We've got a customer for a 12 V rear wiper motor, for a big car whose rear glass opens separately from the tailgate. The wiper spindle stays on the glass, so our drive has to let go when the glass lifts and pick up again when it shuts. Washer water takes the same route, to a nozzle that doesn't turn. They want 150,000 a year, and I need it under $15 in parts and labour. We're a small-motor maker with our own moulding and press shops, but no fine-blanking press and no thread-rolling machine.

It must sweep 120 to 150 degrees, make at least 35 wipes a minute on wet glass with the engine running (13.5 V), and pull 8 N m on a frozen blade. Wind mustn't shift the parked arm, a stuck blade mustn't burn it out, and it should last 200 hours of wiping. It lives inside a damp tailgate at -40 to 80 °C, on 9 to 16 V, and hum in the panel is a known complaint. Keep it within 250 x 175 x 70 mm and 1.3 kg.

From the spindle axis, the three M6 mounting points sit at (10.5, -95.8), (91.1, -93.6) and (120, -25) mm, and can be 2 mm out. The first two faces are level; the third is 8 mm nearer the glass. The spindle has a 6.5 mm round-nosed pin, 26 mm off its axis, ending 13 mm above the level faces. It finds its way in if we park within 3 degrees. The nozzle's rubber face seal, 6 to 8.5 mm across, lands 22.5 mm above those faces. The washer hose has a 4 mm bore and 3 bar; keep the passage over 2 mm everywhere. The car's plug takes four 2.8 x 0.8 blades 5 mm apart: supply, ground, wash and interval.

## Design

**What the glass asks of the drive**

The pin decides the output: a disc with a slot that is open toward the glass. At 8 N m the pin pushes with 8 / 0.026 = 308 N. As there is only one pin, that is also a side force on my shaft and mounts. The disc must stop at the same place each time, and the water must come out in its middle without turning.

**Getting a swing out of a motor**

I could reverse the motor electronically at each end. That needs a power bridge and a position sensor, and the $15 speaks against both. A motor that turns one way, with a crank, fixes both ends mechanically. A plain crank and rocker is poor at this sweep, though. With a long link and a 135° swing, the push at each end comes only 22° off the rocker's own line.

So I let the rocker swing less and gear it up. A 14 mm crank drives a 42.5 mm link that ends in a toothed sector. A retaining plate holds the sector 27 mm from the output shaft, in mesh with a pinion. The plate swings 63°, and the 19-tooth sector rolls on the 17-tooth pinion, so the output turns 63 x (1 + 19/17) = 133°. The link's own tilt brings the total to 134.7°.

The crank wheel is driven by a single-start worm at 70:1, in one stage. A spur train would need several stages, and wind could drive it back more easily. The worm's lead angle is only 7.4°, and I park at the output's dead centre, where a push on the arm hardly turns the wheel.

**Motor and torque**

The armature has 560 conductors. With about 0.415 mWb a pole, the constant is 560 x 0.000415 / 2π = 0.037 N m/A. Resistance is about 1 ohm. At 2 A on wet glass and 13.5 V, speed is (13.5 - 2) / 0.037 = 311 rad/s, or 2,970 rpm and 42 wipes a minute.

At stall I count on 0.034 N m/A, so 12 A gives 0.41 N m. Through 70:1 and a greased worm that passes half, the wheel gets about 14 N m. At mid-stroke the disc turns 1.14 times as fast as the wheel, which leaves about 12 N m.

The can carries the flux, half through each flat. Its 2.5 mm wall, over 73 mm of length, sees 0.21 mWb / 182 mm² = 1.1 T, and more beside the 40 mm magnets. A deep-drawn can would close one end by itself, but needs several draws in strip this thick. I wrap it from galvanised strip in a progressive die and lock the seam with three dovetails. A moulded cap closes the rear, held by spread tabs. The flats give the two nut plates plane windows to sit in.

A 6900 ball bearing takes the worm's thrust both ways, which saves thrust pads. A sintered bush carries the tail. A second bush at the worm's tip has 0.3 mm of play, so it only works when a stall bends the shaft aside. With no thread rolling here, the worm is cut and polished.

**Teeth and bearings**

The wheel is acetal, moulded as a ribbed blank, then reamed and hobbed. Its teeth are 0.3 mm thicker than standard, and the steel thread gives up that width. I estimate about 38 MPa in them at 8 N m, still to be tested.

The pinion sees 8 / 0.01275 = 627 N on 4 mm of face: 627 / (4 x 1.5 x 0.30) = 348 MPa. That calls for hardened sintered steel, good for about 700. The link is C45. Without fine-blanking I blank it plain, ream its holes, mill the teeth and induction-harden them.

The output shaft runs in two sintered bronze bushes whose middles are 15 mm apart. The pin's 308 N puts about 610 N on the upper one, or 6.4 MPa on 12 x 8 mm. The linkage's push, at least 8 x 1.14 / 0.014 = 650 N, comes on top and falls mostly on the lower one, so both need a stall test.

**Water through a turning shaft**

Sending water through the shaft itself would wet its steel, and the outlet would turn under the nozzle's seal. Instead a brass tube, 6 mm outside and 4 mm inside, stands still within the shaft's 6.5 mm bore. It is pressed into a hose elbow behind the cover. O-rings seal it in elbow and disc. The narrowest place is the elbow's tapered barb, at 2.6 mm.

**One housing, three soft feet**

Die-cast aluminium would be stiff, but at equal walls it weighs 1.75 times as much as glass-filled PBT and needs more machining. I mould the housing in PBT-GF30 with walls around 3 mm: chambers open toward the cover, and one slide forms the motor's side. Only the ball bearing's seat is bored. A galvanised cover on a foam gasket closes it.

Each leg ends in an EPDM grommet round a steel sleeve. The bolt clamps steel, so the rubber stays soft. The sleeve's 11 mm bore gives an M6 bolt 2.5 mm of float all round.

**Knowing where to stop**

Two bronze fingers ride on a brass ring let into the wheel. One track has a 9 mm notch. On a request, a timer on the board closes a relay, which hangs under the board; at the notch the relay drops and shorts the motor to brake it. Even across the whole notch the disc moves less than 1°. A self-resetting cutout sits beside the brushes. Board and plug socket share a nylon case on the housing, under a snap-on lid.

The board also limits the motor's current. A transistor chops it, and a thermistor sets the limit: 12 A up to 10 °C, 5 A above. If no new notch comes round within 5 s, the relay drops until the driver switches off and on again; even at 9 V a wipe takes only about 2.3 s. Of the parts on the board, only the relay is drawn.

Ball bearing, magnets, commutator, brushes, suppressors, cutout, relay, O-rings, thrust washer, crank pin and screws are bought.

**Order of assembly**

1. Press bushes and wheel axle into the housing.
2. Build the armature: laminations, coating, commutator, winding, brush carrier, ball bearing, brushes.
3. Slide it in, draw its leads through the duct, then fit the can with magnets and end cap. Two M4 screws pull it to the flange.
4. Fit wheel and ring, then the linkage with shaft and pinion, timed to park.
5. Close with gasket and cover.
6. Add case, board and lid.
7. Fit the shaft's O-ring and thrust washer, press on the disc, put the tube in from the disc's side, and press and screw on the elbow.
8. Fit grommets, sleeves and washers.

**Check against the brief**

- Size: met, about 225 x 156 x 62.5 mm over everything, against 250 x 175 x 70.
- Mass: about 1.1 kg estimated; to be weighed.
- Sweep: met, 134.7° within 120 to 150.
- Speed: met by calculation, 42 a minute at 13.5 V against 35. With the engine off, at 12.0 V, it drops to 37.
- Frozen blade: about 12 N m by calculation, with grease. A dry worm needs at least a third more motor torque and eats most of that margin. If a heated cabin warms the board past 10 °C while the blade is still frozen, the 5 A limit leaves only 12 x 5/12 = 5 N m, short of the 8. That is a miss: from 10 to 40 °C the limit must allow 5 x 8/5 = 8 A, and fall to 5 A only above that. At 40 °C acetal still holds more than the 38 MPa of 8 N m. To be tested.
- Stuck blade: heat of one try met by calculation; repeated tries to be worked out and tested. A hot wheel has no strength to spare in a stall: at 80 °C the motor keeps about 0.7 of its torque, so without a current limit 16 V would put 38 x 12/8 x 16/12 x 0.7 = 53 MPa on teeth that then hold about 35, and could strip them. One limit for all weathers won't do, as the 38 MPa of 8 N m is already too much for a hot wheel, and a frozen blade needs its 8 N m. At 5 A the teeth see 38 x 12/8 x 5/12 = 24 MPa, and wet glass takes only 2 A. At 12 A they see 57 MPa, but only up to 10 °C, where acetal holds about 70. The 5 s cut-off lets one try warm the winding's 65 g of copper by 12² x 1 x 5 / 25 = 29 K at most. Behind it stands the cutout, which opens at 150 °C. The limit adds to the cost. Near the ends of the stroke the linkage multiplies torque, so I want blocked-arm tests there too. The pinion's 700 MPa is reached at 8 x 700/348 = 16 N m, which the wheel's 14 N m gives once the disc turns less than 0.9 times as fast. Before release I must work out how far the linkage gives, and widen both pinion and link to suit.
- Parking: to be tested. The notch takes under 1° and gear play about 1.5°, which leaves only about 0.5° of the 3° for overrun.
- Wind: parked at dead centre; to be tested.
- Pin: the slot is 7 mm wide, so it adds about 1.1° of free play at the arm. That is the price of easy entry. The pin reaches 4.5 mm below the disc's face, but the recess takes 1.2 mm of that and a half-round nose 3.25 mm, so hardly any straight flank bears. I must ask for the nose's shape; if it is half-round, the slot's walls must reach higher.
- Mounts: met, 2.5 mm of float against 2, and the third stands 45 - 37 = 8 mm higher.
- Water: passage met, 2.6 mm against 2; nozzle met, its seal lands on the tube's 9.4 mm flange, 62.5 - 40 = 22.5 mm above the level faces; sealing at 3 bar to be tested.
- Plug: met, four blades 5 mm apart.
- Life: the brushes can lose about 3 mm; 200 hours to be tested.
- Climate and voltage: to be tested, above all that the relay pulls in at 9 V and 80 °C.
- Hum: to be tested. In a stall the grommets are squeezed hard by the side force.
- $15: not costed; parts and labour are still to be priced at 150,000 a year. The one-piece housing, wrapped can, moulded wheel and one-way motor serve it.

design.py (build123d, millimetres) builds the pieces and their assembly, and ends with product, the parts list, where each made piece names the folder of its shop programs. Its other words: bodies: what moves as one, the first standing still; joins: how the copies of a body hold; joints: a tree, each at 0 in the pose drawn; loops: pins that close a linkage; couples: gears, screws, belts and cables; cables: drawn only; order: each copy with the way it comes from, and how far; show: about six seconds of the product at work; stands: false if it is held, hung or bolted down; mounted: what a wall, door or bench holds; bends: pressed aside as the other moves; part_of: the larger machine; in_place: wound, tied or threaded where it sits; yearly: how many are made in a year; spec: the ratings, loads, sizes and flows of such a product; lead: screwed in along its way; tolerances: datums, sizes and fits that matter, by piece. Part 1 of 2:

FILE: design.py
"""Rear wiper gearmotor, 12 V: a motor and worm turn a crank wheel, whose toothed link swings the slotted drive disc."""
from functools import cache
from math import acos, asin, atan2, cos, degrees, dist, hypot, pi, radians, sin, tan

from build123d import *


CUT, DRAFT = Mode.SUBTRACT, 0.6
UP = (Align.CENTER, Align.CENTER, Align.MIN)


def polar(r, angle, centre=(0, 0)):
    return centre[0] + r * cos(radians(angle)), centre[1] + r * sin(radians(angle))


def bearing_of(a, b):
    return degrees(atan2(b[1] - a[1], b[0] - a[0]))


def corner(a, b, opposite):
    """The angle between sides a and b of a triangle."""
    return degrees(acos((a * a + b * b - opposite**2) / (2 * a * b)))


# Gear housing; the wheel axle stands at x = y = 0
RIM_Z, DECK_Z, TOP_Z, BOSS_Z, TOWER_Z = 13.5, 25, 37, 50, 46.9
WALL, LIP, CHAMBER_R, WHEEL_ROOM_R, BOSS_R, TOWER_R = 3, 1.5, 40.7, 37.3, 10, 10.7
OUTPUT = (-42.5, 18)
DECK = [(-25, -22), (-66, -22), (-72, -12), (-72, 6), (-58, 31), (-48, 37.5), (-20, 37.5)]  # linkage chamber
TUNNEL = [(-24.5, -10, 9), (-10, 3, 7.5), (3, 29.5, 11.2)]  # from x, to x, radius
RIB_T, RIB_ANGLES = 1.6, (-2, -39, -89)
TOWER_RIBS = [[(-1, 8.4), (-22, 26.5), (-35, 24)], [(-8, 3.2), (-34, 14.2)], [(-5, -7.9), (-38, 0.2), (-41, 9)]]
MODULE_RIB = [(-5.5, -6.5), (-9.7, -15.7), (-22, -33)]
PAD_Z, STEP_Z, PAD_STEP_X = 46.5, 42, 18  # the duct for the motor leads
PAD = [(-1, 8), (-10, 16), (-10.5, 28.5), (7, 29.5), (7.5, 31.5), (35, 32), (35, 25.7), (8.5, 25), (8.5, 17), (5.5, 7)]
CORINGS = [(29.4, 27.2, 34.5), (40.6, 11.4, 25), (36, -22.9, 32), (62.6, 10.3, 41)]  # x, y, top: blind holes under thick junctions
SOCKET_AT, PEG_AT = (20.5, -9.5), (11.7, -24.5)
GUSSET, GUSSET_Z = [(16, 49), (34.5, 49), (34.5, 62), (16, 56)], 21.2
COVER_SCREWS = [(30, -33, 28), (43.5, 7.5, 27), (-18.5, -40, 24), (15.5, 53.5, 24), (-75.5, -4, 24), (-38, 41, 24)]  # x, y, top of boss
SCREW_BOSS_R, STANDOFF_R, GASKET_T, GASKET_GAP, COVER_T = 4.5, 2.9, 2, 1.3, 1.2  # cover and gasket
PILOT_R, CLEAR_R = 1.2, 1.6  # holes for tapping screws ST2.9
COVER_Z = RIM_Z - GASKET_GAP - COVER_T

# Mounts: x, y, top of the grommet, direction of the leg
LEFT, MIDDLE, RIGHT = MOUNTS = [(-32, -77.8, 37, -70), (48.6, -75.6, 37, -57), (77.5, -7, 45, 0)]
EYE_R, EYE_END, EYE_SHOULDER, EYE_DROP = 19.4, 10.5, 3.5, 1.5
GROMMET_R, GROMMET_WAIST, GROMMET_LAYER = 17.8, 20, 3
EYE_MOUTH = 13  # the hollow grommet folds through it; the sleeve is wider and locks it in
SLEEVE_GRIP = 3 * GROMMET_LAYER - 0.6  # flange and washer squeeze the grommet
SLEEVE_FLANGE, SLEEVE_T, SLEEVE_D, SLEEVE_BORE, SLEEVE_TAIL, WASHER_T = 27, 3, 14.4, 11, 13, 1.5
LEGS = {  # along and across each leg, from its mount: root, windows, and the ramp of its underside (from, to, skew)
    LEFT: ([(-67, -EYE_R), (-53, 21), (-37.5, 28), (-24.5, 22.6), (-9, EYE_R)], [[(-70, -16.4), (-5, -16.4), (-5, 15.5), (-24.5, 19.8), (-41, 26.7), (-70, 26.7)]], (-34, -10, -20)),
    MIDDLE: ([(-58, -20.4), (-58, 20.4)], [[(-58, -16.6), (-5, -15.5), (-5, 15.5), (-58, 16.6)]], (-47, -19, 0)),
    RIGHT: ([(-48, -17.8), (-43, 21.2)], [[(-45, 1.2), (-5, 1.2), (-5, 13.5), (-45, 17.8)], [(-47, -13.6), (-5, -15.2), (-5, -0.8), (-47, -0.8)]], (-33, -12, 0)),
}

# Motor; its stations are values of x
MOTOR_Y, MOTOR_Z = 39.2, 26
FLANGE_X, POCKET_X, CAN_X, CAP_X, FLANGE_R = 33.5, 36.5, 43, 116, 24.6
CAN_R, CAN_FLAT, CAN_T, CAN_BEND, CAN_LAND, CAN_SEAM = 24, 22, 2.5, 2, 2.6, 0.1  # the wall carries the magnets' flux
SEAM_LOCKS, SEAM_LOCK = (12, 36.5, 61), (6, 8.5, 3.5)  # dovetails along the seam: neck, head, depth
CAN_LENGTH, BORE_R, BORE_FLAT = CAP_X - CAN_X, CAN_R - CAN_T, CAN_FLAT - CAN_T
CAN_CORNER = degrees(atan2(CAN_LAND, BORE_R - CAN_BEND) + acos((BORE_FLAT - CAN_BEND) / hypot(BORE_R - CAN_BEND, CAN_LAND)))
CAN_HALF_FLAT = (BORE_R - CAN_BEND) * sin(radians(CAN_CORNER)) - CAN_LAND * cos(radians(CAN_CORNER))
TONGUE = [(-8.8, 0), (-8.8, -4), (-6.8, -6.3), (6.8, -6.3), (8.8, -4), (8.8, 0)]
NUT_X, NUT_W, NUT_T, NUT_IN, CAN_SCREW_R, WINDOW = 41.5, 11.3, 4, 11.5, 17, (11.6, 6.5)
SADDLE_H, SADDLE_ARC, SCREW_HOLE_R = 2.5, 64, 2.25  # under each can screw a saddle stiffens the flange from bearing boss to rim
KEY_ANGLE, KEY_W, KEY_L = 146, 3, 3
TAB_ANGLES, TAB_W, TAB_L = (47, 133, 227, 313), 3, 4.5
PRONG_ROOT, PRONG_L, PRONG_TIP, PRONG_SPREAD = 5.3, 6, 2.6, 1.5
CAP_T, CAP_STEP, CAP_BOSS = 5, (15.5, 16), (8.5, 29)  # radius, length
CORE_X, CORE_R, SHEET_T, SHEETS, SLOTS = 66, 17, 1, 32, 8
MAGNET_X, MAGNET_L, MAGNET_ARC, AIR_GAP, CORE_COAT = 62, 40, 110, 0.5, 0.2
SHAFT_D = 10.01  # ground to 10 m5 under the ball bearing, whose inner ring so grips against the worm's thrust
JOURNAL_D, JOURNAL_L, TIP_X, TAIL_X, CENTRE_DEPTH = 4.96, 9, -21, 140.5, 1.8
TIP_D = 4.7  # the shaft runs in ball bearing and tail bush; the tip's bush only steadies it when a stall bends the worm aside
MOTOR_BUSH, END_ROOM = (5, 9, 6), 1.5  # bore, outside, length; room beyond each end of the shaft
BALL_BEARING, BEARING_X, BEARING_BOSS_R = (10, 13.8, 22, 6), 34, 13.4  # 6900: bore, inner ring, outside, width; it takes the worm's thrust both ways
CARRIER_X = BEARING_X + BALL_BEARING[3]
COMMUTATOR_R, COMMUTATOR_L, CARRIER_T, CARRIER_H = 9, 15, NUT_X - CARRIER_X, 7
BRUSH, BRUSH_SPRING, BRUSH_Z = (6, 5, 4), (0.3, 3.6, 4.2), CARRIER_T + 0.25  # length, width, height; wire, outside, fitted length
KEEPER_R, KEEPER_W, KEEPER_T = COMMUTATOR_R + BRUSH[0] + BRUSH_SPRING[2], 4, 0.8
CHOKE, CUTOUT, CAPACITOR = (5, 5, 13, 2.49), (3.6, 7, 13, 1.2), (2.5, 5, 6, 0.6)  # thickness, width, height, corner radius
SOCKETS = [(CHOKE, 15, -45), (CHOKE, 15, -135), (CUTOUT, 15.3, 42), (CAPACITOR, 12.7, 135)]  # on the brush carrier: part, radius, angle
CARRIER_FLAT = BORE_FLAT - 0.2  # the carrier bears on the can's arcs alone
LEAD_WINDOW = (-11.7, 13)  # where the leads leave the motor, across and up from its axis

# Worm and wheel, packed with lithium grease like the linkage
MODULE, WHEEL_TEETH, WORM_PITCH_D, WHEEL_W, BACKLASH = 1, 70, 7.8, 8, 0.2
TOOTH_PLUS = 0.3  # the plastic teeth are so much thicker than standard; the steel thread gives up this and the backlash
HELIX = degrees(asin(MODULE / WORM_PITCH_D))
LEAD = pi * MODULE / cos(radians(HELIX))
WORM_D, WORM_ROOT_D, WORM_END_X, NECK_L = WORM_PITCH_D + 2 * MODULE, WORM_PITCH_D - 2.5 * MODULE, 12, 5.5
WORM_GAP = LEAD / 2 + TOOTH_PLUS + BACKLASH  # on the pitch line
WHEEL_Z, HUB_R, HUB_DROP, HUB_TOP_Z = MOTOR_Z - WHEEL_W / 2, 8.5, 1, TOP_Z - WALL - 0.2
AXLE_D, AXLE_END_D, AXLE_Z, AXLE_STEP_Z = 12, 9, WHEEL_Z - HUB_DROP + 0.2, 48.5
RING_T, RING_IN, RING_OUT, RING_NOTCH, RING_PEG_R, RING_PEG_D = 0.5, 17.5, 32.3, (27.2, 9), 20.2, 2  # notch: root radius, width

CRANK_R, CRANK_ANGLE, LINK_L, LINK_T, PLATE_T = 14, -10, 42.5, 4, 2.5
LINK_Z = WHEEL_Z - HUB_DROP - 0.1 - LINK_T
GEAR_MODULE, PINION_TEETH, SECTOR_TEETH, SECTOR_FIRST, SECTOR_COUNT, GEAR_BACKLASH = 1.5, 17, 19, 36, 6, 0.07
PLATE_L, PLATE_Z = GEAR_MODULE * (PINION_TEETH + SECTOR_TEETH) / 2, LINK_Z - 0.2 - PLATE_T
CRANK_PIN_D, CRANK_PIN_L, CAP_DEPTH, SECTOR_PIN_D, SECTOR_JOURNAL_D, SECTOR_HEAD = 8, 16, 3.5, 6, 7, (10, 1.5)
SECTOR_SHOULDER, PIVOT_PLAY = PLATE_T + 0.3, 0.05
WHEEL_BORES = [(0, AXLE_D + 0.08), (CRANK_R, CRANK_PIN_D + 0.06)]  # x, diameter
CRANK = polar(CRANK_R, CRANK_ANGLE)
PLATE_ANGLE = bearing_of(OUTPUT, CRANK) - corner(PLATE_L, hypot(CRANK[0] - OUTPUT[0], CRANK[1] - OUTPUT[1]), LINK_L)
SECTOR = polar(PLATE_L, PLATE_ANGLE, OUTPUT)
LINK_ANGLE = bearing_of(SECTOR, CRANK)
PINION_ANGLE = PLATE_ANGLE + ((PLATE_ANGLE + 180 - LINK_ANGLE - SECTOR_FIRST) * SECTOR_TEETH + 180) / PINION_TEETH

# Output shaft, drive disc and washer tube
OUT_Z, PINION_Z, PINION_T, HUB_Z, OUT_TOP_Z = 13, LINK_Z - 0.1, LINK_T + 0.2, 48.2, 59
OUT_D, OUT_KNURL_D, OUT_PIVOT_D, OUT_BORE = 11.95, 11, 9.95, 6.5
OUT_BUSH, OUT_BUSH_Z = (12, 15, 8), (PINION_Z + PINION_T + 0.1, 36.2)
TOWER_GLAND_R = OUT_BUSH[1] / 2 + 0.1
DISC_R, DISC_Z, DISC_T, DISC_SKIRT, DISC_HUB_Z = 30.5, 57.5, 2.5, 5, 62.5
SLOT_ANGLE, SLOT_R, SLOT_W, SLOT_RECESS = 46, 23, 7, 14
TUBE_D, TUBE_WALL, TUBE_Z, FLARE_D, FLARE_T, MOUTH_R = 6, 1, 5.5, 9.4, 1, 0.6
GLAND_R, FLARE_RECESS = 4.2, 1.3  # the glands squeeze O-rings 6 x 1.5 by a fifth
TUBE_SEAL, SHAFT_SEAL, LEAD_IN = (6, 1.5), (12, 2), (0.6, 20)  # O-rings: bore, cord; the mouth of each gland: depth in cords, angle
BARB_Z, BARB_END, EAR_T = 3.2, -20, 3.5  # hose elbow
ELBOW_ANGLE = bearing_of(OUTPUT, COVER_SCREWS[-1])

# Control module
LID_Z, LID_T, CASE_WALL = 46.5, 1.5, 1.5
SHROUD_X, SHROUD_Y, SHROUD_Z, SHROUD_FLOOR = (-60.8, -35.6), (-45.2, -34.3), 14, (30, 33)
MODULE_OUTLINE = [(-77, SHROUD_Y[1]), (SHROUD_X[0], SHROUD_Y[1]), (SHROUD_X[0], SHROUD_Y[0]), (SHROUD_X[1], SHROUD_Y[0]), (SHROUD_X[1], SHROUD_Y[1]),
                  (-24.3, SHROUD_Y[1]), (-10.9, -15.3), (-7.8, -8.5), (-39, -0.9), (-53, 9), (-73, 9)]
LATCHES = [(-69, SHROUD_Y[1], -90), (-48.2, SHROUD_Y[0], -90), (-29.5, SHROUD_Y[1], -90), (-74.25, -4.5, 174.7), (-63, 9, 90)]  # x, y, facing
LATCH_W, LATCH_Z, LID_NUB = 4.4, 39.5, (-34, -10)
BOARD_Z, BOARD_T, MODULE_SCREWS = 42.3, 1.6, [(-68, -26.5), (-44, -26.5)]
RELAY, RELAY_AT = (14, 13, 9.5), (-61, -12)  # length, width, height; it hangs under the board, beside the wheel chamber
MODULE_BOSS_R, MODULE_BOSS_Z = 3.1, 28  # bosses of the housing that reach up into the case
BLADE, BLADE_Z, BLADE_PITCH = (2.8, 0.8), 20, 5  # blade terminals 2.8 x 0.8, DIN 46244
PLUG_RAMP, PLUG_NUB = (4, 1, 20), (2, 0.5, 21.5)  # what the plug's latches catch, outside the socket: width, height, z of the back
PLUG_KEY = (-5, 1.4, 1.5)  # a rib in the socket lets the plug in one way only: off centre, width, height
TERMINALS = [(sum(SHROUD_X) / 2 + (k - 1.5) * BLADE_PITCH, sum(SHROUD_Y) / 2) for k in range(4)]
FINGER_ANGLE, FINGER_TRACKS, FINGER_T, FINGER_W, FINGER_REACH = 206, (24, 30), 0.3, 2.5, 7
FINGER_BEND, FINGER_SLOPE, FINGER_TOE, TAIL_W, TAIL_L = 1, 35, 1.4, 1, 3
LEAD_PADS, LEAD_D = [(-34, -7.5), (-29.5, -8.2)], 1.3  # each lead rises straight to its pad
LEAD_CLIP = (-18, 4.5, 41)  # x, y, direction: two ribs that grip the leads over the wheel


def place(at, z=0, angle=0):
    return Location((at[0], at[1], z), (0, 0, angle))


def on_motor(x, angle=0):
    """The motor's frame at station x: z runs along the shaft, y points up."""
    return Plane((x, MOTOR_Y, MOTOR_Z), x_dir=(0, 1, 0), z_dir=(1, 0, 0)).location * Rot(0, 0, angle)


def on_mount(mount, z=0):
    return place(mount, z, mount[3])


def on_finger(track, z=0):
    """x runs the way that the park ring moves under the finger's tip."""
    return place(polar(track, FINGER_ANGLE), z, FINGER_ANGLE - 90)


# ---------------------------------------------------------------- features


def shape(points, radius=0, grow=0):
    """A polygon with rounded corners."""
    with BuildSketch() as sketch:
        Polygon(*points, align=None)
        if grow:
            offset(amount=grow, kind=Kind.INTERSECTION)
        if radius:
            fillet(sketch.vertices(), radius)
    face = sketch.face()
    return face if face.normal_at().Z > 0 else -face


def box(x0, x1, y0, y1, radius=0):
    return shape([(x0, y0), (x1, y0), (x1, y1), (x0, y1)], radius)


def prism(face, z0, z1, draft=DRAFT):
    """The face stands at z0 and narrows toward z1."""
    solid = Solid.extrude(Pos(0, 0, z0) * face.face(), (0, 0, z1 - z0))
    sides = [f for f in solid.faces() if abs(f.normal_at().Z) < 0.5]
    return solid.draft(sides, Plane((0, 0, z0), z_dir=(0, 0, z1 - z0)), draft) if draft else solid


def post(at, r, z0, z1, draft=DRAFT, edge=0):
    """A round boss or core pin that narrows from z0 toward z1, where its edge may be rounded."""
    height, plane = abs(z1 - z0), Plane((at[0], at[1], z0), z_dir=(0, 0, z1 - z0))
    solid = Solid.make_cone(r, r - height * tan(radians(draft)), height, plane) if draft else Solid.make_cylinder(r, height, plane)
    return solid.fillet(edge, [solid.edges().sort_by(Axis(plane.origin, plane.z_dir))[-1]]) if edge else solid


def lead_in(at, r, z, seal):
    """The cone that guides an O-ring down into a gland of radius r, whose mouth lies at z."""
    depth, angle = LEAD_IN[0] * seal[1], LEAD_IN[1]
    return post(at, r + depth * tan(radians(angle)), z, z - 2 * depth, angle)


def turned(profile, rounds=()):
    """A body of revolution about z from (r, z) points; rounds: (index of a point, radius)."""
    with BuildPart() as part:
        with BuildSketch(Plane.XZ) as section:
            Polygon(*profile, align=None)
            for index, radius in rounds:
                fillet(section.vertices().sort_by_distance((*profile[index], 0))[0], radius)
        revolve(axis=Axis.Z)
    return part.part


def slab(points, width, y=0):
    """A profile of (x, z) points, spread across y."""
    return Solid.extrude(Plane.XZ.offset(-y - width / 2) * shape(points), (0, -width, 0))


def rib(a, b, z0, za, zb, thickness=RIB_T):
    """A drafted rib from a to b, whose top runs from za to zb."""
    length = hypot(b[0] - a[0], b[1] - a[1])
    wall = prism(box(-0.4, length + 0.4, -thickness / 2, thickness / 2), z0, max(za, zb) + 1)
    return place(a, 0, bearing_of(a, b)) * wall.split(Plane((0, 0, za), z_dir=(za - zb, 0, length)), Keep.BOTTOM)


def flatted(r, flat):
    """The motor's section: a circle with two flats."""
    with BuildSketch() as sketch:
        Circle(r)
        Rectangle(3 * r, 2 * flat, mode=Mode.INTERSECT)
    return sketch.face()


def gear(module, teeth, backlash, helix=0, count=None):
    """Involute teeth of 20 degrees, the first on +x; count: a sector of so many."""
    pitch = module * teeth / 2 / cos(radians(helix))
    pressure = atan2(tan(radians(20)), cos(radians(helix)))
    base, root, tip = pitch * cos(pressure), pitch - 1.25 * module, pitch + module
    involute = lambda r: tan(acos(base / r)) - acos(base / r)
    half = lambda r: degrees(pi / 2 / teeth - backlash / 2 / pitch + involute(pitch) - involute(max(r, base)))
    start, step = max(root, base), 360 / teeth
    flank = [start + (tip - start) * k / 4 for k in range(5)]
    with BuildSketch() as sketch:
        with BuildLine():
            for k in range(count or teeth):
                for side in (-1, 1):
                    Spline([polar(r, k * step + side * half(r)) for r in flank])
                    if root < base:
                        Line(*(polar(r, k * step + side * half(root)) for r in (root, base)))
                Line(*(polar(tip, k * step + side * half(tip)) for side in (-1, 1)))
                ends = [polar(root, k * step + half(root)), polar(root, (k + 1) * step - half(root))]
                Polyline(*([ends[0], (0, 0), polar(root, -half(root))] if k + 1 == count else ends))
        make_face()
    face = sketch.face()
    return face if face.normal_at().Z > 0 else -face


def ring(bore, outside, length, edge=0):
    with BuildPart() as part:
        Cylinder(outside / 2, length, align=UP)
        Hole(bore / 2)
        if edge:
            chamfer(part.edges().filter_by(GeomType.CIRCLE), edge)
    return part.part


# ---------------------------------------------------------------- gear housing


def footprint(grow):
    """The outline of wheel chamber, linkage chamber and worm tunnel at the cover."""
    with BuildSketch() as sketch:
        Circle(CHAMBER_R + grow)
        add(shape(DECK, 4 + grow, grow))
        add(box(TUNNEL[0][0] - grow, TUNNEL[2][0] + 3 * WALL, 20, MOTOR_Y + TUNNEL[0][2] + grow))
        add(box(TUNNEL[2][0] - grow, TUNNEL[2][1] + min(grow, 0) - 0.5 * (grow < 0), 10, MOTOR_Y + TUNNEL[2][2] + grow))
    return sketch.face()


def eye_outline(r, root):
    """The blunt, chamfered end of a leg or grommet, joined to the points of its root."""
    corner_y = r - EYE_END + EYE_SHOULDER
    return shape([*root, (EYE_SHOULDER, r), (EYE_END, corner_y), (EYE_END, -corner_y), (EYE_SHOULDER, -r)])


def leg_underside(mount, lift=0):
    """The room under a leg, which rises from the cover to the grommet."""
    (start, end, skew), low = LEGS[mount][2], mount[2] - 3 * GROMMET_LAYER
    profile = [(-60, 0), (18, 0), (18, low + lift), (end, low + lift), (start, RIM_Z + lift), (-60, RIM_Z + lift)]
    return Rot(0, 0, skew) * (slab(profile, 56, -6) if skew else slab(profile, 43.6))


def eye_recess(z0, z1):
    """The seat of a grommet's flange, open toward the end of the leg."""
    with BuildSketch() as seat:
        with Locations((10, 0)):
            SlotCenterToCenter(20, 2 * GROMMET_R + 0.2)
    return prism(seat.face(), z0, z1, -DRAFT)


def leg(mount):
    root, windows, _ = LEGS[mount]
    top, seat = mount[2] - EYE_DROP, mount[2] - GROMMET_LAYER
    axle = (on_mount(mount).inverse() * Pos()).position
    with BuildPart() as part:
        add(prism(eye_outline(EYE_R + 0.2, root), RIM_Z, top))
        for points in windows:
            with BuildSketch(mode=Mode.PRIVATE) as window:
                add(shape(points))
                Circle(EYE_R, mode=CUT)
                if mount != LEFT:
                    with Locations(axle):
                        Circle(CHAMBER_R - 0.6, mode=CUT)
                fillet([v for v in window.vertices() if mount != LEFT or v.X > -20], 1.8)
            hole = prism(window.face(), top, RIM_Z - 1)
            add(hole - leg_underside(mount, WALL) if mount == MIDDLE else hole, mode=CUT)  # the middle leg is a channel
        add(leg_underside(mount), mode=CUT)
        if mount == LEFT:  # one strut dives under the module
            add(slab([(-32, top), (-46, DECK_Z - 0.4), (-75, DECK_Z - 0.4), (-75, top + 1), (-32, top + 1)], 40, -10), mode=CUT)
        if mount == RIGHT:  # this leg climbs to a higher mount
            add(slab([(-18, top), (-36, TOP_Z - EYE_DROP), (-55, TOP_Z - EYE_DROP), (-55, top + 1), (-18, top + 1)], 50), mode=CUT)
        add([eye_recess(seat, top + 1), eye_recess(seat - GROMMET_LAYER, RIM_Z - 1)], mode=CUT)
        add([post((0, 0), GROMMET_WAIST / 2 - 0.04, RIM_Z, top, 0), prism(box(0, 15, -EYE_MOUTH / 2, EYE_MOUTH / 2), RIM_Z, top, 0)], mode=CUT)
    return on_mount(mount) * part.part

def arch(x0, x1, r):
    """A length of the worm tunnel: round above the worm's axis, drafted down to the cover."""
    lean = (MOTOR_Z - RIM_Z + 1) * tan(radians(DRAFT))
    with BuildPart() as part:
        with BuildSketch(Plane.YZ.offset(x0)):
            with BuildLine():
                foot = Polyline((MOTOR_Y - r, MOTOR_Z), (MOTOR_Y - r - lean, RIM_Z), (MOTOR_Y + r + lean, RIM_Z), (MOTOR_Y + r, MOTOR_Z))
                ThreePointArc(foot @ 0, (MOTOR_Y, MOTOR_Z + r), foot @ 1)
            make_face()
        extrude(amount=x1 - x0, dir=(1, 0, 0))
        add(prism(box(x0, x1, 0, 2 * MOTOR_Y), RIM_Z, PAD_Z), mode=Mode.INTERSECT)
    return part.part

def module_windows(z0, z1):
    """Where the fingers and the motor's leads pass between wheel chamber and module"""
    leads = place(LEAD_PADS[0], 0, bearing_of(*LEAD_PADS)) * box(-1, dist(*LEAD_PADS) + 1, -1, 1, 0.9)
    return [prism(face, z0, z1, 0) for face in (on_finger(sum(FINGER_TRACKS) / 2) * box(-FINGER_REACH - 1.5, 2.4, -5, 5, 1), leads)]


@cache
def housing_hollows():
    """All that opens toward the cover"""
    with BuildPart() as part:
        add(post((0, 0), WHEEL_ROOM_R, RIM_Z, TOP_Z - WALL, edge=1))
        add(prism(shape(DECK, 2, -WALL), RIM_Z, DECK_Z - WALL))
        add([arch(TIP_X + JOURNAL_L - 3, 7, 5.4), arch(TUNNEL[2][0] + WALL, TUNNEL[2][1] - WALL, 8.7)])
        add(prism(box(TUNNEL[0][0] + WALL, -12, MOTOR_Y - 8, MOTOR_Y + 5), RIM_Z, MOTOR_Z - 7))
        add(prism(shape([(-0.5, 9.5), (-7.6, 16.8), (-7.9, 26.1), (6.2, 26.9), (6.2, 17.5), (3.6, 9)], 1), TOP_Z - WALL - 2, PAD_Z - 2.5))
        add([prism(shape([(4, 23.7), (26.4, 23.7), (26.4, 29.7), (10, 29.7), (7, 26.8), (4, 26.6)]), RIM_Z, STEP_Z - 2.5), prism(box(10.2, 26.1, 27.4, 29.4), STEP_Z - 3, PAD_Z - 2.5)])
        add([post((0, 0), AXLE_D / 2 - 0.04, HUB_TOP_Z, AXLE_STEP_Z, 0), post(PEG_AT, 1.8, TOP_Z - WALL - 1, TOP_Z + 3)])
        add([post(OUTPUT, OUT_BUSH[1] / 2 - 0.04, RIM_Z, OUT_BUSH_Z[0] + OUT_BUSH[2], 0), post(OUTPUT, 6.7, OUT_BUSH_Z[0], OUT_BUSH_Z[1], 1)])
        add([place(LEAD_CLIP, 0, LEAD_CLIP[2] + turn) * prism(box(-5, 5, LEAD_D - 0.1, LEAD_D + 1.1), TOP_Z - WALL, TOP_Z - WALL - 2.2, 0) for turn in (0, 180)], mode=CUT)
        add([post(at, 1.4, RIM_Z, at[2]) for at in CORINGS])
        add([post(at, PILOT_R, RIM_Z - GASKET_GAP, at[2] - 2) for at in COVER_SCREWS])
    return part.part


@cache
def motor_pocket(stock=0):
    """All that opens toward the motor; stock is left in the bearing's seat for boring"""
    depth, top, seat, floor = (x - POCKET_X for x in (CAN_X, CARRIER_X, BEARING_X, TIP_X))
    with BuildPart() as part:
        add(prism(flatted(BORE_R + 0.05, BORE_FLAT + 0.1), depth, 0))
        with PolarLocations(0, 2):
            add(prism(shape([(0, 0), *[polar(2 * CAN_R, 90 + side * SADDLE_ARC / 2) for side in (-1, 1)]]), 0, SADDLE_H), mode=CUT)
            add(prism(box(-SCREW_HOLE_R, SCREW_HOLE_R, CAN_SCREW_R, BORE_FLAT), 0, SADDLE_H, 0))
        add(prism(box(-8.95, 8.95, -CAN_R, CAN_R), depth, 0) - prism(box(-12, 12, -CARRIER_FLAT, CARRIER_FLAT), depth, 0, 0))
        add(post((0, 0), BEARING_BOSS_R, 0, top), mode=CUT)
        add([post((0, 0), BALL_BEARING[2] / 2 - stock, top, seat, 0), post((0, 0), 8.6, seat, 24 - POCKET_X)])
        add([post((0, 0), MOTOR_BUSH[1] / 2 - 0.04, 0, floor, 0), post((0, 0), MOTOR_BUSH[1] / 2 - 0.8, floor, floor - END_ROOM, 2)])
        add([post((0, side * CAN_SCREW_R), SCREW_HOLE_R, SADDLE_H, -WALL - 0.1, 0) for side in (-1, 1)])
        add([prism(place(LEAD_WINDOW) * box(-2, 2, -3, 2, 1), 0, 24 - POCKET_X), prism(box(-16, -13.6, -9, 8.5, 1), 0, 30.8 - POCKET_X)])
    return on_motor(POCKET_X) * part.part


def wheel_chamber():
    """The round chamber with its axle boss, radial ribs, socket and peg, blended at their roots."""
    with BuildPart() as part:
        add(post((0, 0), CHAMBER_R, RIM_Z, TOP_Z, edge=1.2))
        add([post((0, 0), BOSS_R, TOP_Z, BOSS_Z, 2, 0.5), post(SOCKET_AT, 5.7, TOP_Z, TOP_Z + 7, 1, 0.5), post(PEG_AT, 4.2, TOP_Z, TOP_Z + 5.5, 1, 0.5)])
        add([rib(polar(BOSS_R - 1.2, a), polar(CHAMBER_R - 2.8, a), TOP_Z, BOSS_Z - 0.6, TOP_Z + 0.8) for a in RIB_ANGLES])
        floor = part.faces().filter_by(Plane.XY).filter_by_position(Axis.Z, TOP_Z, TOP_Z)[0]
        fillet([edge for wire in floor.inner_wires() for edge in wire.edges()], 0.6)
    return part.part


@cache
def make_housing(stock=0):
    with BuildPart() as part:
        # chambers, tunnel and the lip that meets the cover
        add(wheel_chamber())
        add([prism(shape(DECK, 4), RIM_Z, DECK_Z), prism(footprint(LIP), RIM_Z, RIM_Z + 2.5, 0) - prism(box(FLANGE_X, 50, 13, 30), 0, TOP_Z, 0)])
        nose, (x0, x1, waist), body = TUNNEL
        add([arch(*nose), arch(x0 - 1, x1 + 1, waist), arch(*body)])
        add(on_motor(0) * post((0, 0), TUNNEL[2][2] - 0.1, TUNNEL[2][1] - 1, FLANGE_X + 1, 0))
        add(on_motor(FLANGE_X) * turned([(0, -2), (TUNNEL[2][2] - 0.2, -2), (BEARING_BOSS_R - 0.6, 0), (BEARING_BOSS_R - 0.6, 1), (0, 1)]))
        # motor flange with its key and gusset
        lean = CAN_FLAT * tan(radians(DRAFT))
        back = [(FLANGE_X, MOTOR_Z), (FLANGE_X + lean, MOTOR_Z - CAN_FLAT), (CAN_X, MOTOR_Z - CAN_FLAT), (CAN_X, MOTOR_Z + CAN_FLAT), (FLANGE_X + lean, MOTOR_Z + CAN_FLAT)]
        add(on_motor(0) * post((0, 0), FLANGE_R, FLANGE_X - 1, CAN_X, 0) & slab(back, 3 * FLANGE_R, MOTOR_Y))
        add(on_motor(CAN_X, KEY_ANGLE) * prism(box(BORE_R + 0.2, FLANGE_R - 0.2, 0.1 - KEY_W / 2, KEY_W / 2 - 0.1), -1, KEY_L - 0.2, 0))
        add(prism(shape(GUSSET), GUSSET_Z, GUSSET_Z + 2.2, 0))
        # lead duct
        pad = prism(shape(PAD, 0.8), TOP_Z - 6, PAD_Z)
        add(pad.fillet(0.5, pad.edges().group_by(Axis.Z)[-1]) - prism(box(PAD_STEP_X, 40, 20, 40), PAD_Z - 0.6, PAD_Z + 1, 0))
        add(prism(box(7, FLANGE_X + 1, 21, 30), MOTOR_Z - 0.5, STEP_Z))
        add([prism(box(27, FLANGE_X + 1, 21, 30.4), RIM_Z, MOTOR_Z, -DRAFT), prism(box(17, TUNNEL[2][1] - 0.2, 49, 51.9), RIM_Z, GUSSET_Z + 1, -DRAFT)])
        # shaft tower and ribs
        add(post(OUTPUT, TOWER_R, DECK_Z - 1, TOWER_Z))
        add(rib(polar(BOSS_R - 1.2, 53), (18.5, 25.5), TOP_Z - 1, BOSS_Z - 0.2, PAD_Z - 0.8))
        for line in TOWER_RIBS:
            tops = [BOSS_Z - 0.3, *[TOWER_Z + 1] * (len(line) - 2), TOWER_Z - 0.3]
            add([rib(a, b, DECK_Z - 1, za, zb) for a, b, za, zb in zip(line, line[1:], tops, tops[1:])])
        add([rib(a, b, TOP_Z - 3, LID_Z + LID_T, LID_Z + LID_T) for a, b in zip(MODULE_RIB, MODULE_RIB[1:])])
        # legs and screw bosses
        add([leg(mount) for mount in MOUNTS])
        add([post(at, SCREW_BOSS_R, RIM_Z, at[2], edge=0.5) for at in COVER_SCREWS])
        add([post(at, STANDOFF_R, RIM_Z, RIM_Z - GASKET_GAP, 0) for at in COVER_SCREWS])
        add([post(at, r, z0, z1) for at in MODULE_SCREWS for r, z0, z1 in ((3.8, RIM_Z, DECK_Z - 0.3), (MODULE_BOSS_R, DECK_Z - 0.3, MODULE_BOSS_Z))])
        add([rib((x, y + 2), (x + 2, y + 6), RIM_Z, DECK_Z - 0.5, DECK_Z - 0.5, 2.4) for x, y in MODULE_SCREWS])
        # hollows
        add([housing_hollows(), motor_pocket(stock)], mode=CUT)
        add([post(OUTPUT, OUT_BUSH[1] / 2 - 0.04, TOWER_Z, OUT_BUSH_Z[1], 0), post(OUTPUT, TOWER_GLAND_R, TOWER_Z, OUT_BUSH_Z[1] + OUT_BUSH[2] - 1, 1)], mode=CUT)
        add(lead_in(OUTPUT, TOWER_GLAND_R, TOWER_Z, SHAFT_SEAL), mode=CUT)
        add([post((0, 0), AXLE_END_D / 2, BOSS_Z, AXLE_STEP_Z, 0), post(SOCKET_AT, 3.2, TOP_Z + 7, TOP_Z, 1), post(PEG_AT, 0.6, TOP_Z + 5.5, TOP_Z + 5.1, 30)], mode=CUT)
        add([*module_windows(TOP_Z, TOP_Z - WALL - 1), *[post(at, PILOT_R, MODULE_BOSS_Z, RIM_Z + 2.5) for at in MODULE_SCREWS]], mode=CUT)
    return part.part


def cover_outline(grow=LIP, ears=True):
    with BuildSketch() as sketch:
        add(footprint(grow))
        if ears:
            with Locations([at[:2] for at in COVER_SCREWS]):
                Circle(SCREW_BOSS_R)
        add(box(FLANGE_X - 0.2 + grow - LIP, 50, 18.4 + grow - LIP, 60), mode=CUT)
    return sketch.face()


def make_cover():
    """"""
    with BuildPart() as part:
        with BuildSketch():
            add(cover_outline())
            with Locations([at[:2] for at in COVER_SCREWS]):
                Circle(CLEAR_R, mode=CUT)
            with Locations(OUTPUT):
                Circle(TUBE_D / 2 + 0.15, mode=CUT)
        extrude(amount=COVER_T)
    return part.part


def make_gasket():
    """Closed-cell EPDM, soft enough not to bow the cover between its screws; it keeps grease in and dust out"""
    with BuildPart() as part:
        with BuildSketch():
            add(cover_outline(ears=False))
            add(cover_outline(-WALL - 0.2, ears=False), mode=CUT)
            with Locations([at[:2] for at in COVER_SCREWS]):
                Circle(STANDOFF_R + 0.15, mode=CUT)
        extrude(amount=GASKET_T)
    return part.part


def make_grommet():
    with BuildPart() as part:
        with BuildSketch(mode=Mode.PRIVATE) as flange:
            Circle(GROMMET_R)
            add(box(0, 30, -30, 30), mode=CUT)
            add(eye_outline(GROMMET_R, [(0, -GROMMET_R), (0, GROMMET_R)]))
        add(prism(flange.face(), 0, -3 * GROMMET_LAYER, 0))
        fillet(part.edges().group_by(Axis.Z)[-1] + part.edges().group_by(Axis.Z)[0], 0.5)
        add(Pos(0, 0, -2 * GROMMET_LAYER) * ring(GROMMET_WAIST, 50, GROMMET_LAYER), mode=CUT)
        Hole(SLEEVE_D / 2 - 0.2)
    return part.part


def sleeve_profile(staked=True):
    """The tail is rolled over the washer, so that the M6 bolt and its wide washer clamp steel and not rubber."""
    bore, body, tail, rim = SLEEVE_BORE / 2, SLEEVE_D / 2, SLEEVE_TAIL / 2, SLEEVE_FLANGE / 2
    seat = -SLEEVE_GRIP
    end = seat - WASHER_T
    lip = [(tail, end), (body, end), (body, end - 0.5), (bore, end - 0.5)] if staked else [(tail, end - 0.9), (bore, end - 0.9)]
    return [(bore, SLEEVE_T - 0.2), (bore + 3.2, SLEEVE_T - 0.2), (bore + 3.6, SLEEVE_T), (rim, SLEEVE_T), (rim, 0), (body, 0), (body, seat), (tail, seat), *lip]


def make_sleeve(staked=True):
    return turned(sleeve_profile(staked), [(0, 1.5), (3, 0.6), (4, 0.3), (5, 0.3)])


def make_mount_washer():
    return ring(SLEEVE_TAIL + 0.1, SLEEVE_FLANGE, WASHER_T)


# ---------------------------------------------------------------- motor


def prongs(spread):
    """The split tab at the can's rear edge, as (across, along)."""
    half = [(PRONG_ROOT, 0), (PRONG_ROOT + spread, PRONG_L), (PRONG_ROOT + spread - PRONG_TIP, PRONG_L), (0.8, 0.4)]
    return half + [(-x, y) for x, y in reversed(half)]


def can_section(depth):
    """The can's outline, that far out from its inside."""
    bend, arc = CAN_BEND + depth, BORE_R + depth
    centre = (CAN_HALF_FLAT, BORE_FLAT - CAN_BEND)
    with BuildSketch() as sketch:
        with BuildLine():
            Line((0, BORE_FLAT + depth), polar(bend, 90, centre))
            knee = CenterArc(centre, bend, 90, -CAN_CORNER)
            Line(knee @ 1, polar(arc, 90 - CAN_CORNER))
            CenterArc((0, 0), arc, 0, 90 - CAN_CORNER)
            mirror(about=Plane.XZ)
            mirror(about=Plane.YZ)
        make_face()
    return sketch.face()


def seam_edge(grow):
    """The edge of the blank that carries the dovetails, as (round the can, along it), with the metal behind it."""
    neck, head, depth = SEAM_LOCK
    locks = [(x, z + w / 2) for z in SEAM_LOCKS for x, w in ((0, -neck), (depth, -head), (depth, head), (0, neck))]
    return shape([(-5, -1), (0, -1), *locks, (0, CAN_LENGTH + 1), (-5, CAN_LENGTH + 1)], 0, grow)


def make_can(spread=PRONG_SPREAD):
    with BuildPart() as part:
        with BuildSketch():
            add(can_section(CAN_T))
            add(can_section(0), mode=CUT)
        extrude(amount=CAN_LENGTH + TAB_L)
        seam = (seam_edge(CAN_SEAM / 2) - seam_edge(-CAN_SEAM / 2)) & box(-1, 10, -0.5, CAN_LENGTH + 0.5)
        add(Plane((0, 0, 0), x_dir=(0, -1, 0), z_dir=(-1, 0, 0)) * prism(seam, 0, -2 * CAN_R, 0), mode=CUT)
        with BuildSketch(Plane.XY.offset(CAN_LENGTH)):
            Circle(2 * CAN_R)
            add([Rot(0, 0, a) * box(0, 2 * CAN_R, -TAB_W / 2, TAB_W / 2) for a in TAB_ANGLES], mode=CUT)
        extrude(amount=TAB_L, mode=CUT)
        for y in (CAN_T / 2 - CAN_FLAT, CAN_FLAT - CAN_T / 2):
            add([slab(TONGUE, CAN_T, y), Pos(0, 0, CAN_LENGTH) * slab(prongs(spread), CAN_T, y)])
        with Locations((0, 0, NUT_X - CAN_X)):
            Box(WINDOW[0], 3 * CAN_R, WINDOW[1], align=UP, mode=CUT)
        add(Rot(0, 0, KEY_ANGLE) * prism(box(0, 2 * CAN_R, -KEY_W / 2, KEY_W / 2), 0, KEY_L, 0), mode=CUT)
    return part.part


def make_nut_plate():
    with BuildPart() as part:
        add(prism(box(-NUT_W / 2, NUT_W / 2, NUT_IN - CAN_SCREW_R, CAN_FLAT - CAN_SCREW_R, 1), 0, NUT_T, 0))
        Hole(2)
    return part.part


@cache
def cap_hollow():
    floor = TAIL_X - CAP_X
    with BuildPart() as part:
        add(prism(flatted(BORE_R - 1.5, BORE_FLAT - 1.5), -3, CAP_T - 2.5))
        add([post((0, 0), CAP_STEP[0] - 2.5, 0, CAP_STEP[1] - 2.5, 1, 1), post((0, 0), MOTOR_BUSH[1] / 2 + 1, 0, floor - MOTOR_BUSH[2] + 1, 1)])
        add([post((0, 0), MOTOR_BUSH[1] / 2 - 0.04, 0, floor, 0), post((0, 0), MOTOR_BUSH[1] / 2 - 0.8, floor, floor + END_ROOM, 2)])
    return part.part


@cache
def make_end_cap():
    with BuildPart() as part:
        add(prism(can_section(CAN_T), 0, CAP_T, 1))
        fillet(part.edges().group_by(Axis.Z)[-1], 0.8)
        add(prism(can_section(-0.05), 0, -3, 0))
        add([post((0, 0), CAP_STEP[0], CAP_T - 1, CAP_STEP[1], 1, 2), post((0, 0), CAP_BOSS[0], CAP_STEP[1] - 1, CAP_BOSS[1], 1, 1)])
        dovetail = [(side * (PRONG_ROOT + PRONG_SPREAD * z / PRONG_L), z) for side, z in ((1, 0), (1, PRONG_L), (-1, PRONG_L), (-1, 0))]
        add([slab(dovetail, 4, side * (BORE_FLAT + 1.95)) for side in (-1, 1)], mode=CUT)
        add([Rot(0, 0, a) * prism(box(BORE_R - 0.15, 30, -TAB_W / 2 - 0.15, TAB_W / 2 + 0.15), 0, CAP_T, -1) for a in TAB_ANGLES], mode=CUT)
        add(cap_hollow(), mode=CUT)
    return part.part


def make_magnet():
    with BuildPart() as part:
        with BuildSketch(Plane.XZ):
            add(box(CORE_R + AIR_GAP, BORE_R - 0.03, 0, MAGNET_L))
        revolve(axis=Axis.Z, revolution_arc=MAGNET_ARC)
    return Rot(0, 0, -MAGNET_ARC / 2) * part.part


def make_armature_shaft():
    tip, neck, centre = TIP_X + JOURNAL_L, WORM_END_X + NECK_L, CENTRE_DEPTH * tan(radians(30))
    steady, journal, worm, root, body = TIP_D / 2, JOURNAL_D / 2, WORM_D / 2, WORM_ROOT_D / 2 - 0.05, SHAFT_D / 2
    # a thread groove meets the wheel's tooth that stands nearest to the worm
    mesh = (90 - CRANK_ANGLE) * WHEEL_TEETH / 360 % 1 * LEAD
    half = lambda r: WORM_GAP / 2 + (r - WORM_PITCH_D / 2) * tan(radians(20))
    with BuildPart() as groove:
        with BuildLine():
            path = Helix(LEAD, LEAD, worm)
        with BuildSketch(Plane.XZ):
            Polygon(*[(r, side * half(r)) for r, side in ((WORM_ROOT_D / 2, -1), (worm + 0.3, -1), (worm + 0.3, 1), (WORM_ROOT_D / 2, 1))], align=None)
        sweep(path=path, is_frenet=True)
    with BuildPart() as part:
        add(turned([(0, TIP_X + CENTRE_DEPTH), (centre, TIP_X), (steady - 0.4, TIP_X), (steady, TIP_X + 0.4), (steady, tip), (worm, tip), (worm, WORM_END_X), (root, WORM_END_X), (root, neck),
                    (worm - 0.4, neck), (worm, neck + 0.4), (worm, BEARING_X - 1), (body, BEARING_X - 0.5), (body, TAIL_X - JOURNAL_L - 0.5), (body - 0.5, TAIL_X - JOURNAL_L), (journal, TAIL_X - JOURNAL_L),
                    (journal, TAIL_X - 0.4), (journal - 0.4, TAIL_X), (centre, TAIL_X), (0, TAIL_X - CENTRE_DEPTH)]))
        for turn in range(-5, 5):
            add(Pos(0, 0, mesh + (turn - 0.5) * LEAD) * groove.part, mode=CUT, clean=False)
    return part.part

def slot_outline(inset=0):
    """One winding slot between two parallel-sided teeth."""
    with BuildSketch() as sketch:
        Circle(CORE_R - 1.7 - inset)
        Circle(8 + inset, mode=CUT)
        apex, half = (1.7 + inset) / sin(pi / SLOTS), 180 / SLOTS
        add(shape([(apex, 0), polar(20, -half, (apex, 0)), polar(20, half, (apex, 0))]), mode=Mode.INTERSECT)
        fillet(sketch.vertices(), 0.9 - inset)
    return sketch.face()

def core_section(coat=0):
    with BuildSketch() as sketch:
        Circle(CORE_R - coat)
        Circle(SHAFT_D / 2 - 0.045 + coat / 4, mode=CUT)
        with PolarLocations(0, SLOTS):
            add([slot_outline(coat), box(CORE_R - 3, CORE_R + 1, coat - 1, 1 - coat)], mode=CUT)
    return sketch.face()


def make_lamination():
    return prism(core_section(), 0, SHEET_T, 0)


def make_core_coat():
    """Epoxy, fused on the pressed stack before winding: it lines the slots and covers both ends."""
    stack = SHEETS * SHEET_T
    with BuildPart() as part:
        add(prism(core_section(CORE_COAT), -CORE_COAT, stack + CORE_COAT, 0))
        add(prism(core_section(), 0, stack, 0), mode=CUT)
    return part.part


def make_winding():
    """Eight lap-wound coils, drawn as one body"""
    front, back, hooks = -CORE_COAT, SHEETS * SHEET_T + CORE_COAT, CARRIER_X + COMMUTATOR_L - CORE_X
    with BuildPart() as part:
        with PolarLocations(0, SLOTS):
            add(prism(slot_outline(CORE_COAT), front, back, 0))
        add(turned([(6, back), (15, back), (15, back + 8), (6, back + 8)], [(2, 5), (3, 3)]))
        add(turned([(6, front), (15, front), (15, -6), (10.3, -10), (10.3, hooks), (9, hooks), (6, -8)], [(2, 3)]))
    return part.part


def make_commutator():
    bore, bars, hooks = SHAFT_D / 2 - 0.025, BRUSH_Z, COMMUTATOR_L - 2
    with BuildPart() as part:
        add(turned([(bore, 0), (6.3, 0), (6.3, bars), (COMMUTATOR_R, bars), (COMMUTATOR_R, hooks), (10.5, hooks), (10.5, COMMUTATOR_L), (bore, COMMUTATOR_L)]))
        with PolarLocations(COMMUTATOR_R + 1, SLOTS, 180 / SLOTS):
            Box(3.6, 0.5, COMMUTATOR_L, align=UP, mode=CUT)
    return part.part


def brush_tunnel(side):
    """The guide of one brush."""
    _, width, height = BRUSH
    guide = prism(box(-width / 2 - 0.1, width / 2 + 0.1, -height / 2 - 0.1, height / 2 + 0.1), COMMUTATOR_R + 0.3, 2 * BORE_R, -DRAFT)
    return Plane((0, 0, BRUSH_Z + height / 2), x_dir=(0, 1, 0), z_dir=(side, 0, 0)) * guide


def socket_outline(part, grow=0):
    thickness, width, _, radius = part
    return box(-thickness / 2 - grow, thickness / 2 + grow, -width / 2 - grow, width / 2 + grow, radius + grow)


@cache
def make_brush_carrier():
    """The nut plates clamp it over the ball bearing; its rim stands in both housing and can, and centres them."""
    with BuildPart() as part:
        add(prism(can_section(-0.03) & box(-CAN_R, CAN_R, -CARRIER_FLAT, CARRIER_FLAT), 0, CARRIER_H))
        room = prism(can_section(-1.3), CARRIER_H, CARRIER_T) + prism(box(-9.5, 9.5, -CAN_R, CAN_R), CARRIER_H, CARRIER_T)
        add(room - [Rot(0, 0, a) * prism(box(COMMUTATOR_R + 1, CAN_R, -4.1, 4.1), CARRIER_T, CARRIER_H + 1) for a in (0, 180)], mode=CUT)
        for item, r, angle in SOCKETS:  # four crush ribs grip each part
            ribs = (box(-5, 5, -0.3, 0.3) + box(-0.3, 0.3, -5, 5)) - socket_outline(item, -0.04)
            with Locations(place(polar(r, angle), CARRIER_T, angle)):
                add(prism(socket_outline(item, 1.1), 0, 3, 0) - prism(socket_outline(item, 0.25) - ribs, 0, 3, 0))
        add([post((0, 0), COMMUTATOR_R + 0.6, 0, CARRIER_T, 0), prism(place(LEAD_WINDOW) * box(-2, 2, -2, 2, 1), 0, CARRIER_T, 0)], mode=CUT)
        with PolarLocations(0, 2):
            add([brush_tunnel(1), prism(box(COMMUTATOR_R, CAN_R, -0.9, 0.9), CARRIER_H, BRUSH_Z + 1, 0), prism(box(-2.25, 2.25, CAN_SCREW_R - 2.25, CAN_R, 2.2), 0, CARRIER_T, 0)], mode=CUT)
            add(prism(box(KEEPER_R, KEEPER_R + KEEPER_T, 0.03 - KEEPER_W / 2, KEEPER_W / 2 - 0.03), 0, CARRIER_H, 0), mode=CUT)
    return part.part


def make_socketed(part):
    """A choke, the cutout or the capacitor, without its leads."""
    return prism(socket_outline(part), 0, part[2], 0)


def make_brush_terminal():
    """Pushed in behind brush and spring, it shuts their guide; the brush's lead and a choke are welded to its head."""
    half = [(KEEPER_W / 2 - 0.6, 0), (KEEPER_W / 2, 1), (KEEPER_W / 2, CARRIER_H), (KEEPER_W / 2 + 1, CARRIER_H), (KEEPER_W / 2 + 1, CARRIER_H + 3)]
    return prism(shape(half + [(-x, y) for x, y in reversed(half)]), 0, KEEPER_T, 0)


def make_brush():
    length, width, height = BRUSH
    with BuildPart() as part:
        add(prism(box(0, COMMUTATOR_R + length, -width / 2, width / 2), 0, height, 0))
        Hole(COMMUTATOR_R)
    return part.part


def make_brush_spring():
    wire, outside, length = BRUSH_SPRING
    return ring(outside - 2 * wire, outside, length)


def make_motor_bush():
    return ring(*MOTOR_BUSH)


# ---------------------------------------------------------------- wheel and linkage


def make_park_ring(grow=0):
    with BuildPart() as part:
        with BuildSketch():
            Circle(RING_OUT + grow)
            Circle(RING_IN - grow, mode=CUT)
            with Locations((CRANK_R, 0)):
                Circle(CRANK_PIN_D / 2 + 1.6 - grow, mode=CUT)
            root, width = RING_NOTCH
            add(Rot(0, 0, FINGER_ANGLE - CRANK_ANGLE) * box(root + grow, 40, grow - width / 2, width / 2 - grow, 1), mode=CUT)
            with PolarLocations(RING_PEG_R, 3, 60):
                Circle(RING_PEG_D / 2 + 0.05 - grow / 2, mode=CUT)
        extrude(amount=RING_T)
    return part.part


@cache
def make_wheel(staked=True, toothed=True, stock=0):
    """z = 0 is the rim's face toward the link, on which hub and crank boss bear. The park ring lies flush in the other face, under three staked pegs."""
    tip, web = LEAD * WHEEL_TEETH / 2 / pi + MODULE, WHEEL_W - 3
    twist = degrees(WHEEL_W * tan(radians(HELIX)) / (tip - MODULE))
    with BuildPart() as part:
        if toothed:
            add(Solid.extrude_linear_with_rotation(Rot(0, 0, -twist / 2) * gear(MODULE, WHEEL_TEETH, -TOOTH_PLUS, HELIX), (0, 0, 0), (0, 0, WHEEL_W), twist))
        else:
            Cylinder(tip, WHEEL_W, align=UP)
        add(post((0, 0), tip - 4.5, 0, web, 1), mode=CUT)
        add([post((0, 0), HUB_R, web, -HUB_DROP), post((0, 0), HUB_R, WHEEL_W, HUB_TOP_Z - WHEEL_Z), post((CRANK_R, 0), 6.9, web, -HUB_DROP)])
        add([Rot(0, 0, a) * prism(box(HUB_R - 1, tip - 4, -1, 1), web, web - 2.5, 0) for a in range(0, 360, 45)])
        add([post((x, 0), (d - stock) / 2, -HUB_DROP, 20, DRAFT if stock else 0) for x, d in WHEEL_BORES], mode=CUT)
        add(Pos(0, 0, WHEEL_W - RING_T) * make_park_ring(0.1), mode=CUT)
        head_r, head_h = (1.7, 0.7) if staked else (RING_PEG_D / 2, 2)
        with PolarLocations(RING_PEG_R, 3, 60):
            add(post((0, 0), head_r, WHEEL_W, WHEEL_W + head_h, 0))
    return part.part


def axle_profile(stock=0):
    """Journal, knurled seat and the end that shows in the boss; it is pressed in up to the step, and the wheel follows."""
    r, end = AXLE_D / 2, AXLE_END_D / 2
    journal, step, top = (z - AXLE_Z for z in (TOP_Z - WALL + 0.5, AXLE_STEP_Z, BOSS_Z))
    ground = [(r + stock / 2, journal), (r, journal)] if stock else []
    return [(0, 0), (r - 0.5, 0), (r + stock / 2, 0.5 + stock / 2), *ground, (r, step - 0.4), (r - 0.4, step), (end, step), (end, top - 0.3), (end - 0.3, top), (0, top)]


def make_axle():
    return turned(axle_profile())


def sector_pin_profile(stock=0):
    """Head, the plate's journal and the seat in the link; pressed in up to its shoulder, it leaves the plate free."""
    head, under = SECTOR_HEAD[0] / 2, -SECTOR_HEAD[1]
    journal, seat, top = (SECTOR_JOURNAL_D + stock) / 2, (SECTOR_PIN_D + 0.04 + stock) / 2, SECTOR_SHOULDER + LINK_T - 0.1
    return [(0, under), (head - 0.4, under), (head, under + 0.4), (head, 0), (journal, 0), (journal, SECTOR_SHOULDER), (seat, SECTOR_SHOULDER), (seat, top - 0.3), (seat - 0.3, top), (0, top)]


def make_sector_pin():
    return turned(sector_pin_profile())


def make_crank_pin():
    with BuildPart() as part:
        Cylinder(CRANK_PIN_D / 2, CRANK_PIN_L, align=UP)
        chamfer(part.edges().filter_by(GeomType.CIRCLE), 0.8)
    return part.part


def make_link():
    with BuildPart() as part:
        with BuildSketch():
            add(Rot(0, 0, SECTOR_FIRST) * gear(GEAR_MODULE, SECTOR_TEETH, GEAR_BACKLASH, count=SECTOR_COUNT))
            add(box(0, LINK_L, -5.5, 5.5))
            Circle(8.5)
            with Locations((LINK_L, 0)):
                Circle(9)
                Circle(CRANK_PIN_D / 2 - 0.02, mode=CUT)
            Circle(SECTOR_PIN_D / 2, mode=CUT)
        extrude(amount=LINK_T)
    return part.part


def make_retaining_plate():
    with BuildPart() as part:
        with BuildSketch():
            with Locations((PLATE_L / 2, 0)):
                SlotCenterToCenter(PLATE_L, 18)
            Circle((OUT_PIVOT_D + PIVOT_PLAY) / 2, mode=CUT)
            with Locations((PLATE_L, 0)):
                Circle((SECTOR_JOURNAL_D + PIVOT_PLAY) / 2, mode=CUT)
        extrude(amount=PLATE_T)
    return part.part


def make_sliding_cap():
    """Sits on the crank pin and glides on the cover; it keeps link and wheel in place."""
    height = LINK_Z - RIM_Z + GASKET_GAP - 0.15
    with BuildPart() as part:
        add(post((0, 0), 6, 0, -height, 1, 1))
        add(post((0, 0), CRANK_PIN_D / 2 - 0.04, 0, -CAP_DEPTH, 0), mode=CUT)
    return part.part


def make_thrust_ring():
    """Lies on the cover and keeps the retaining plate on the output shaft."""
    return ring(OUT_PIVOT_D + 0.25, 17, PLATE_Z - COVER_Z - COVER_T - 0.4)


def make_pinion():
    with BuildPart() as part:
        add(prism(gear(GEAR_MODULE, PINION_TEETH, GEAR_BACKLASH), 0, PINION_T, 0))
        Hole(OUT_KNURL_D / 2 - 0.045)
        with PolarLocations(OUT_KNURL_D / 2 - 0.1, 18):  # serrations, whose hard ridges cut into the shaft's knurl
            Hole(0.5)
    return part.part
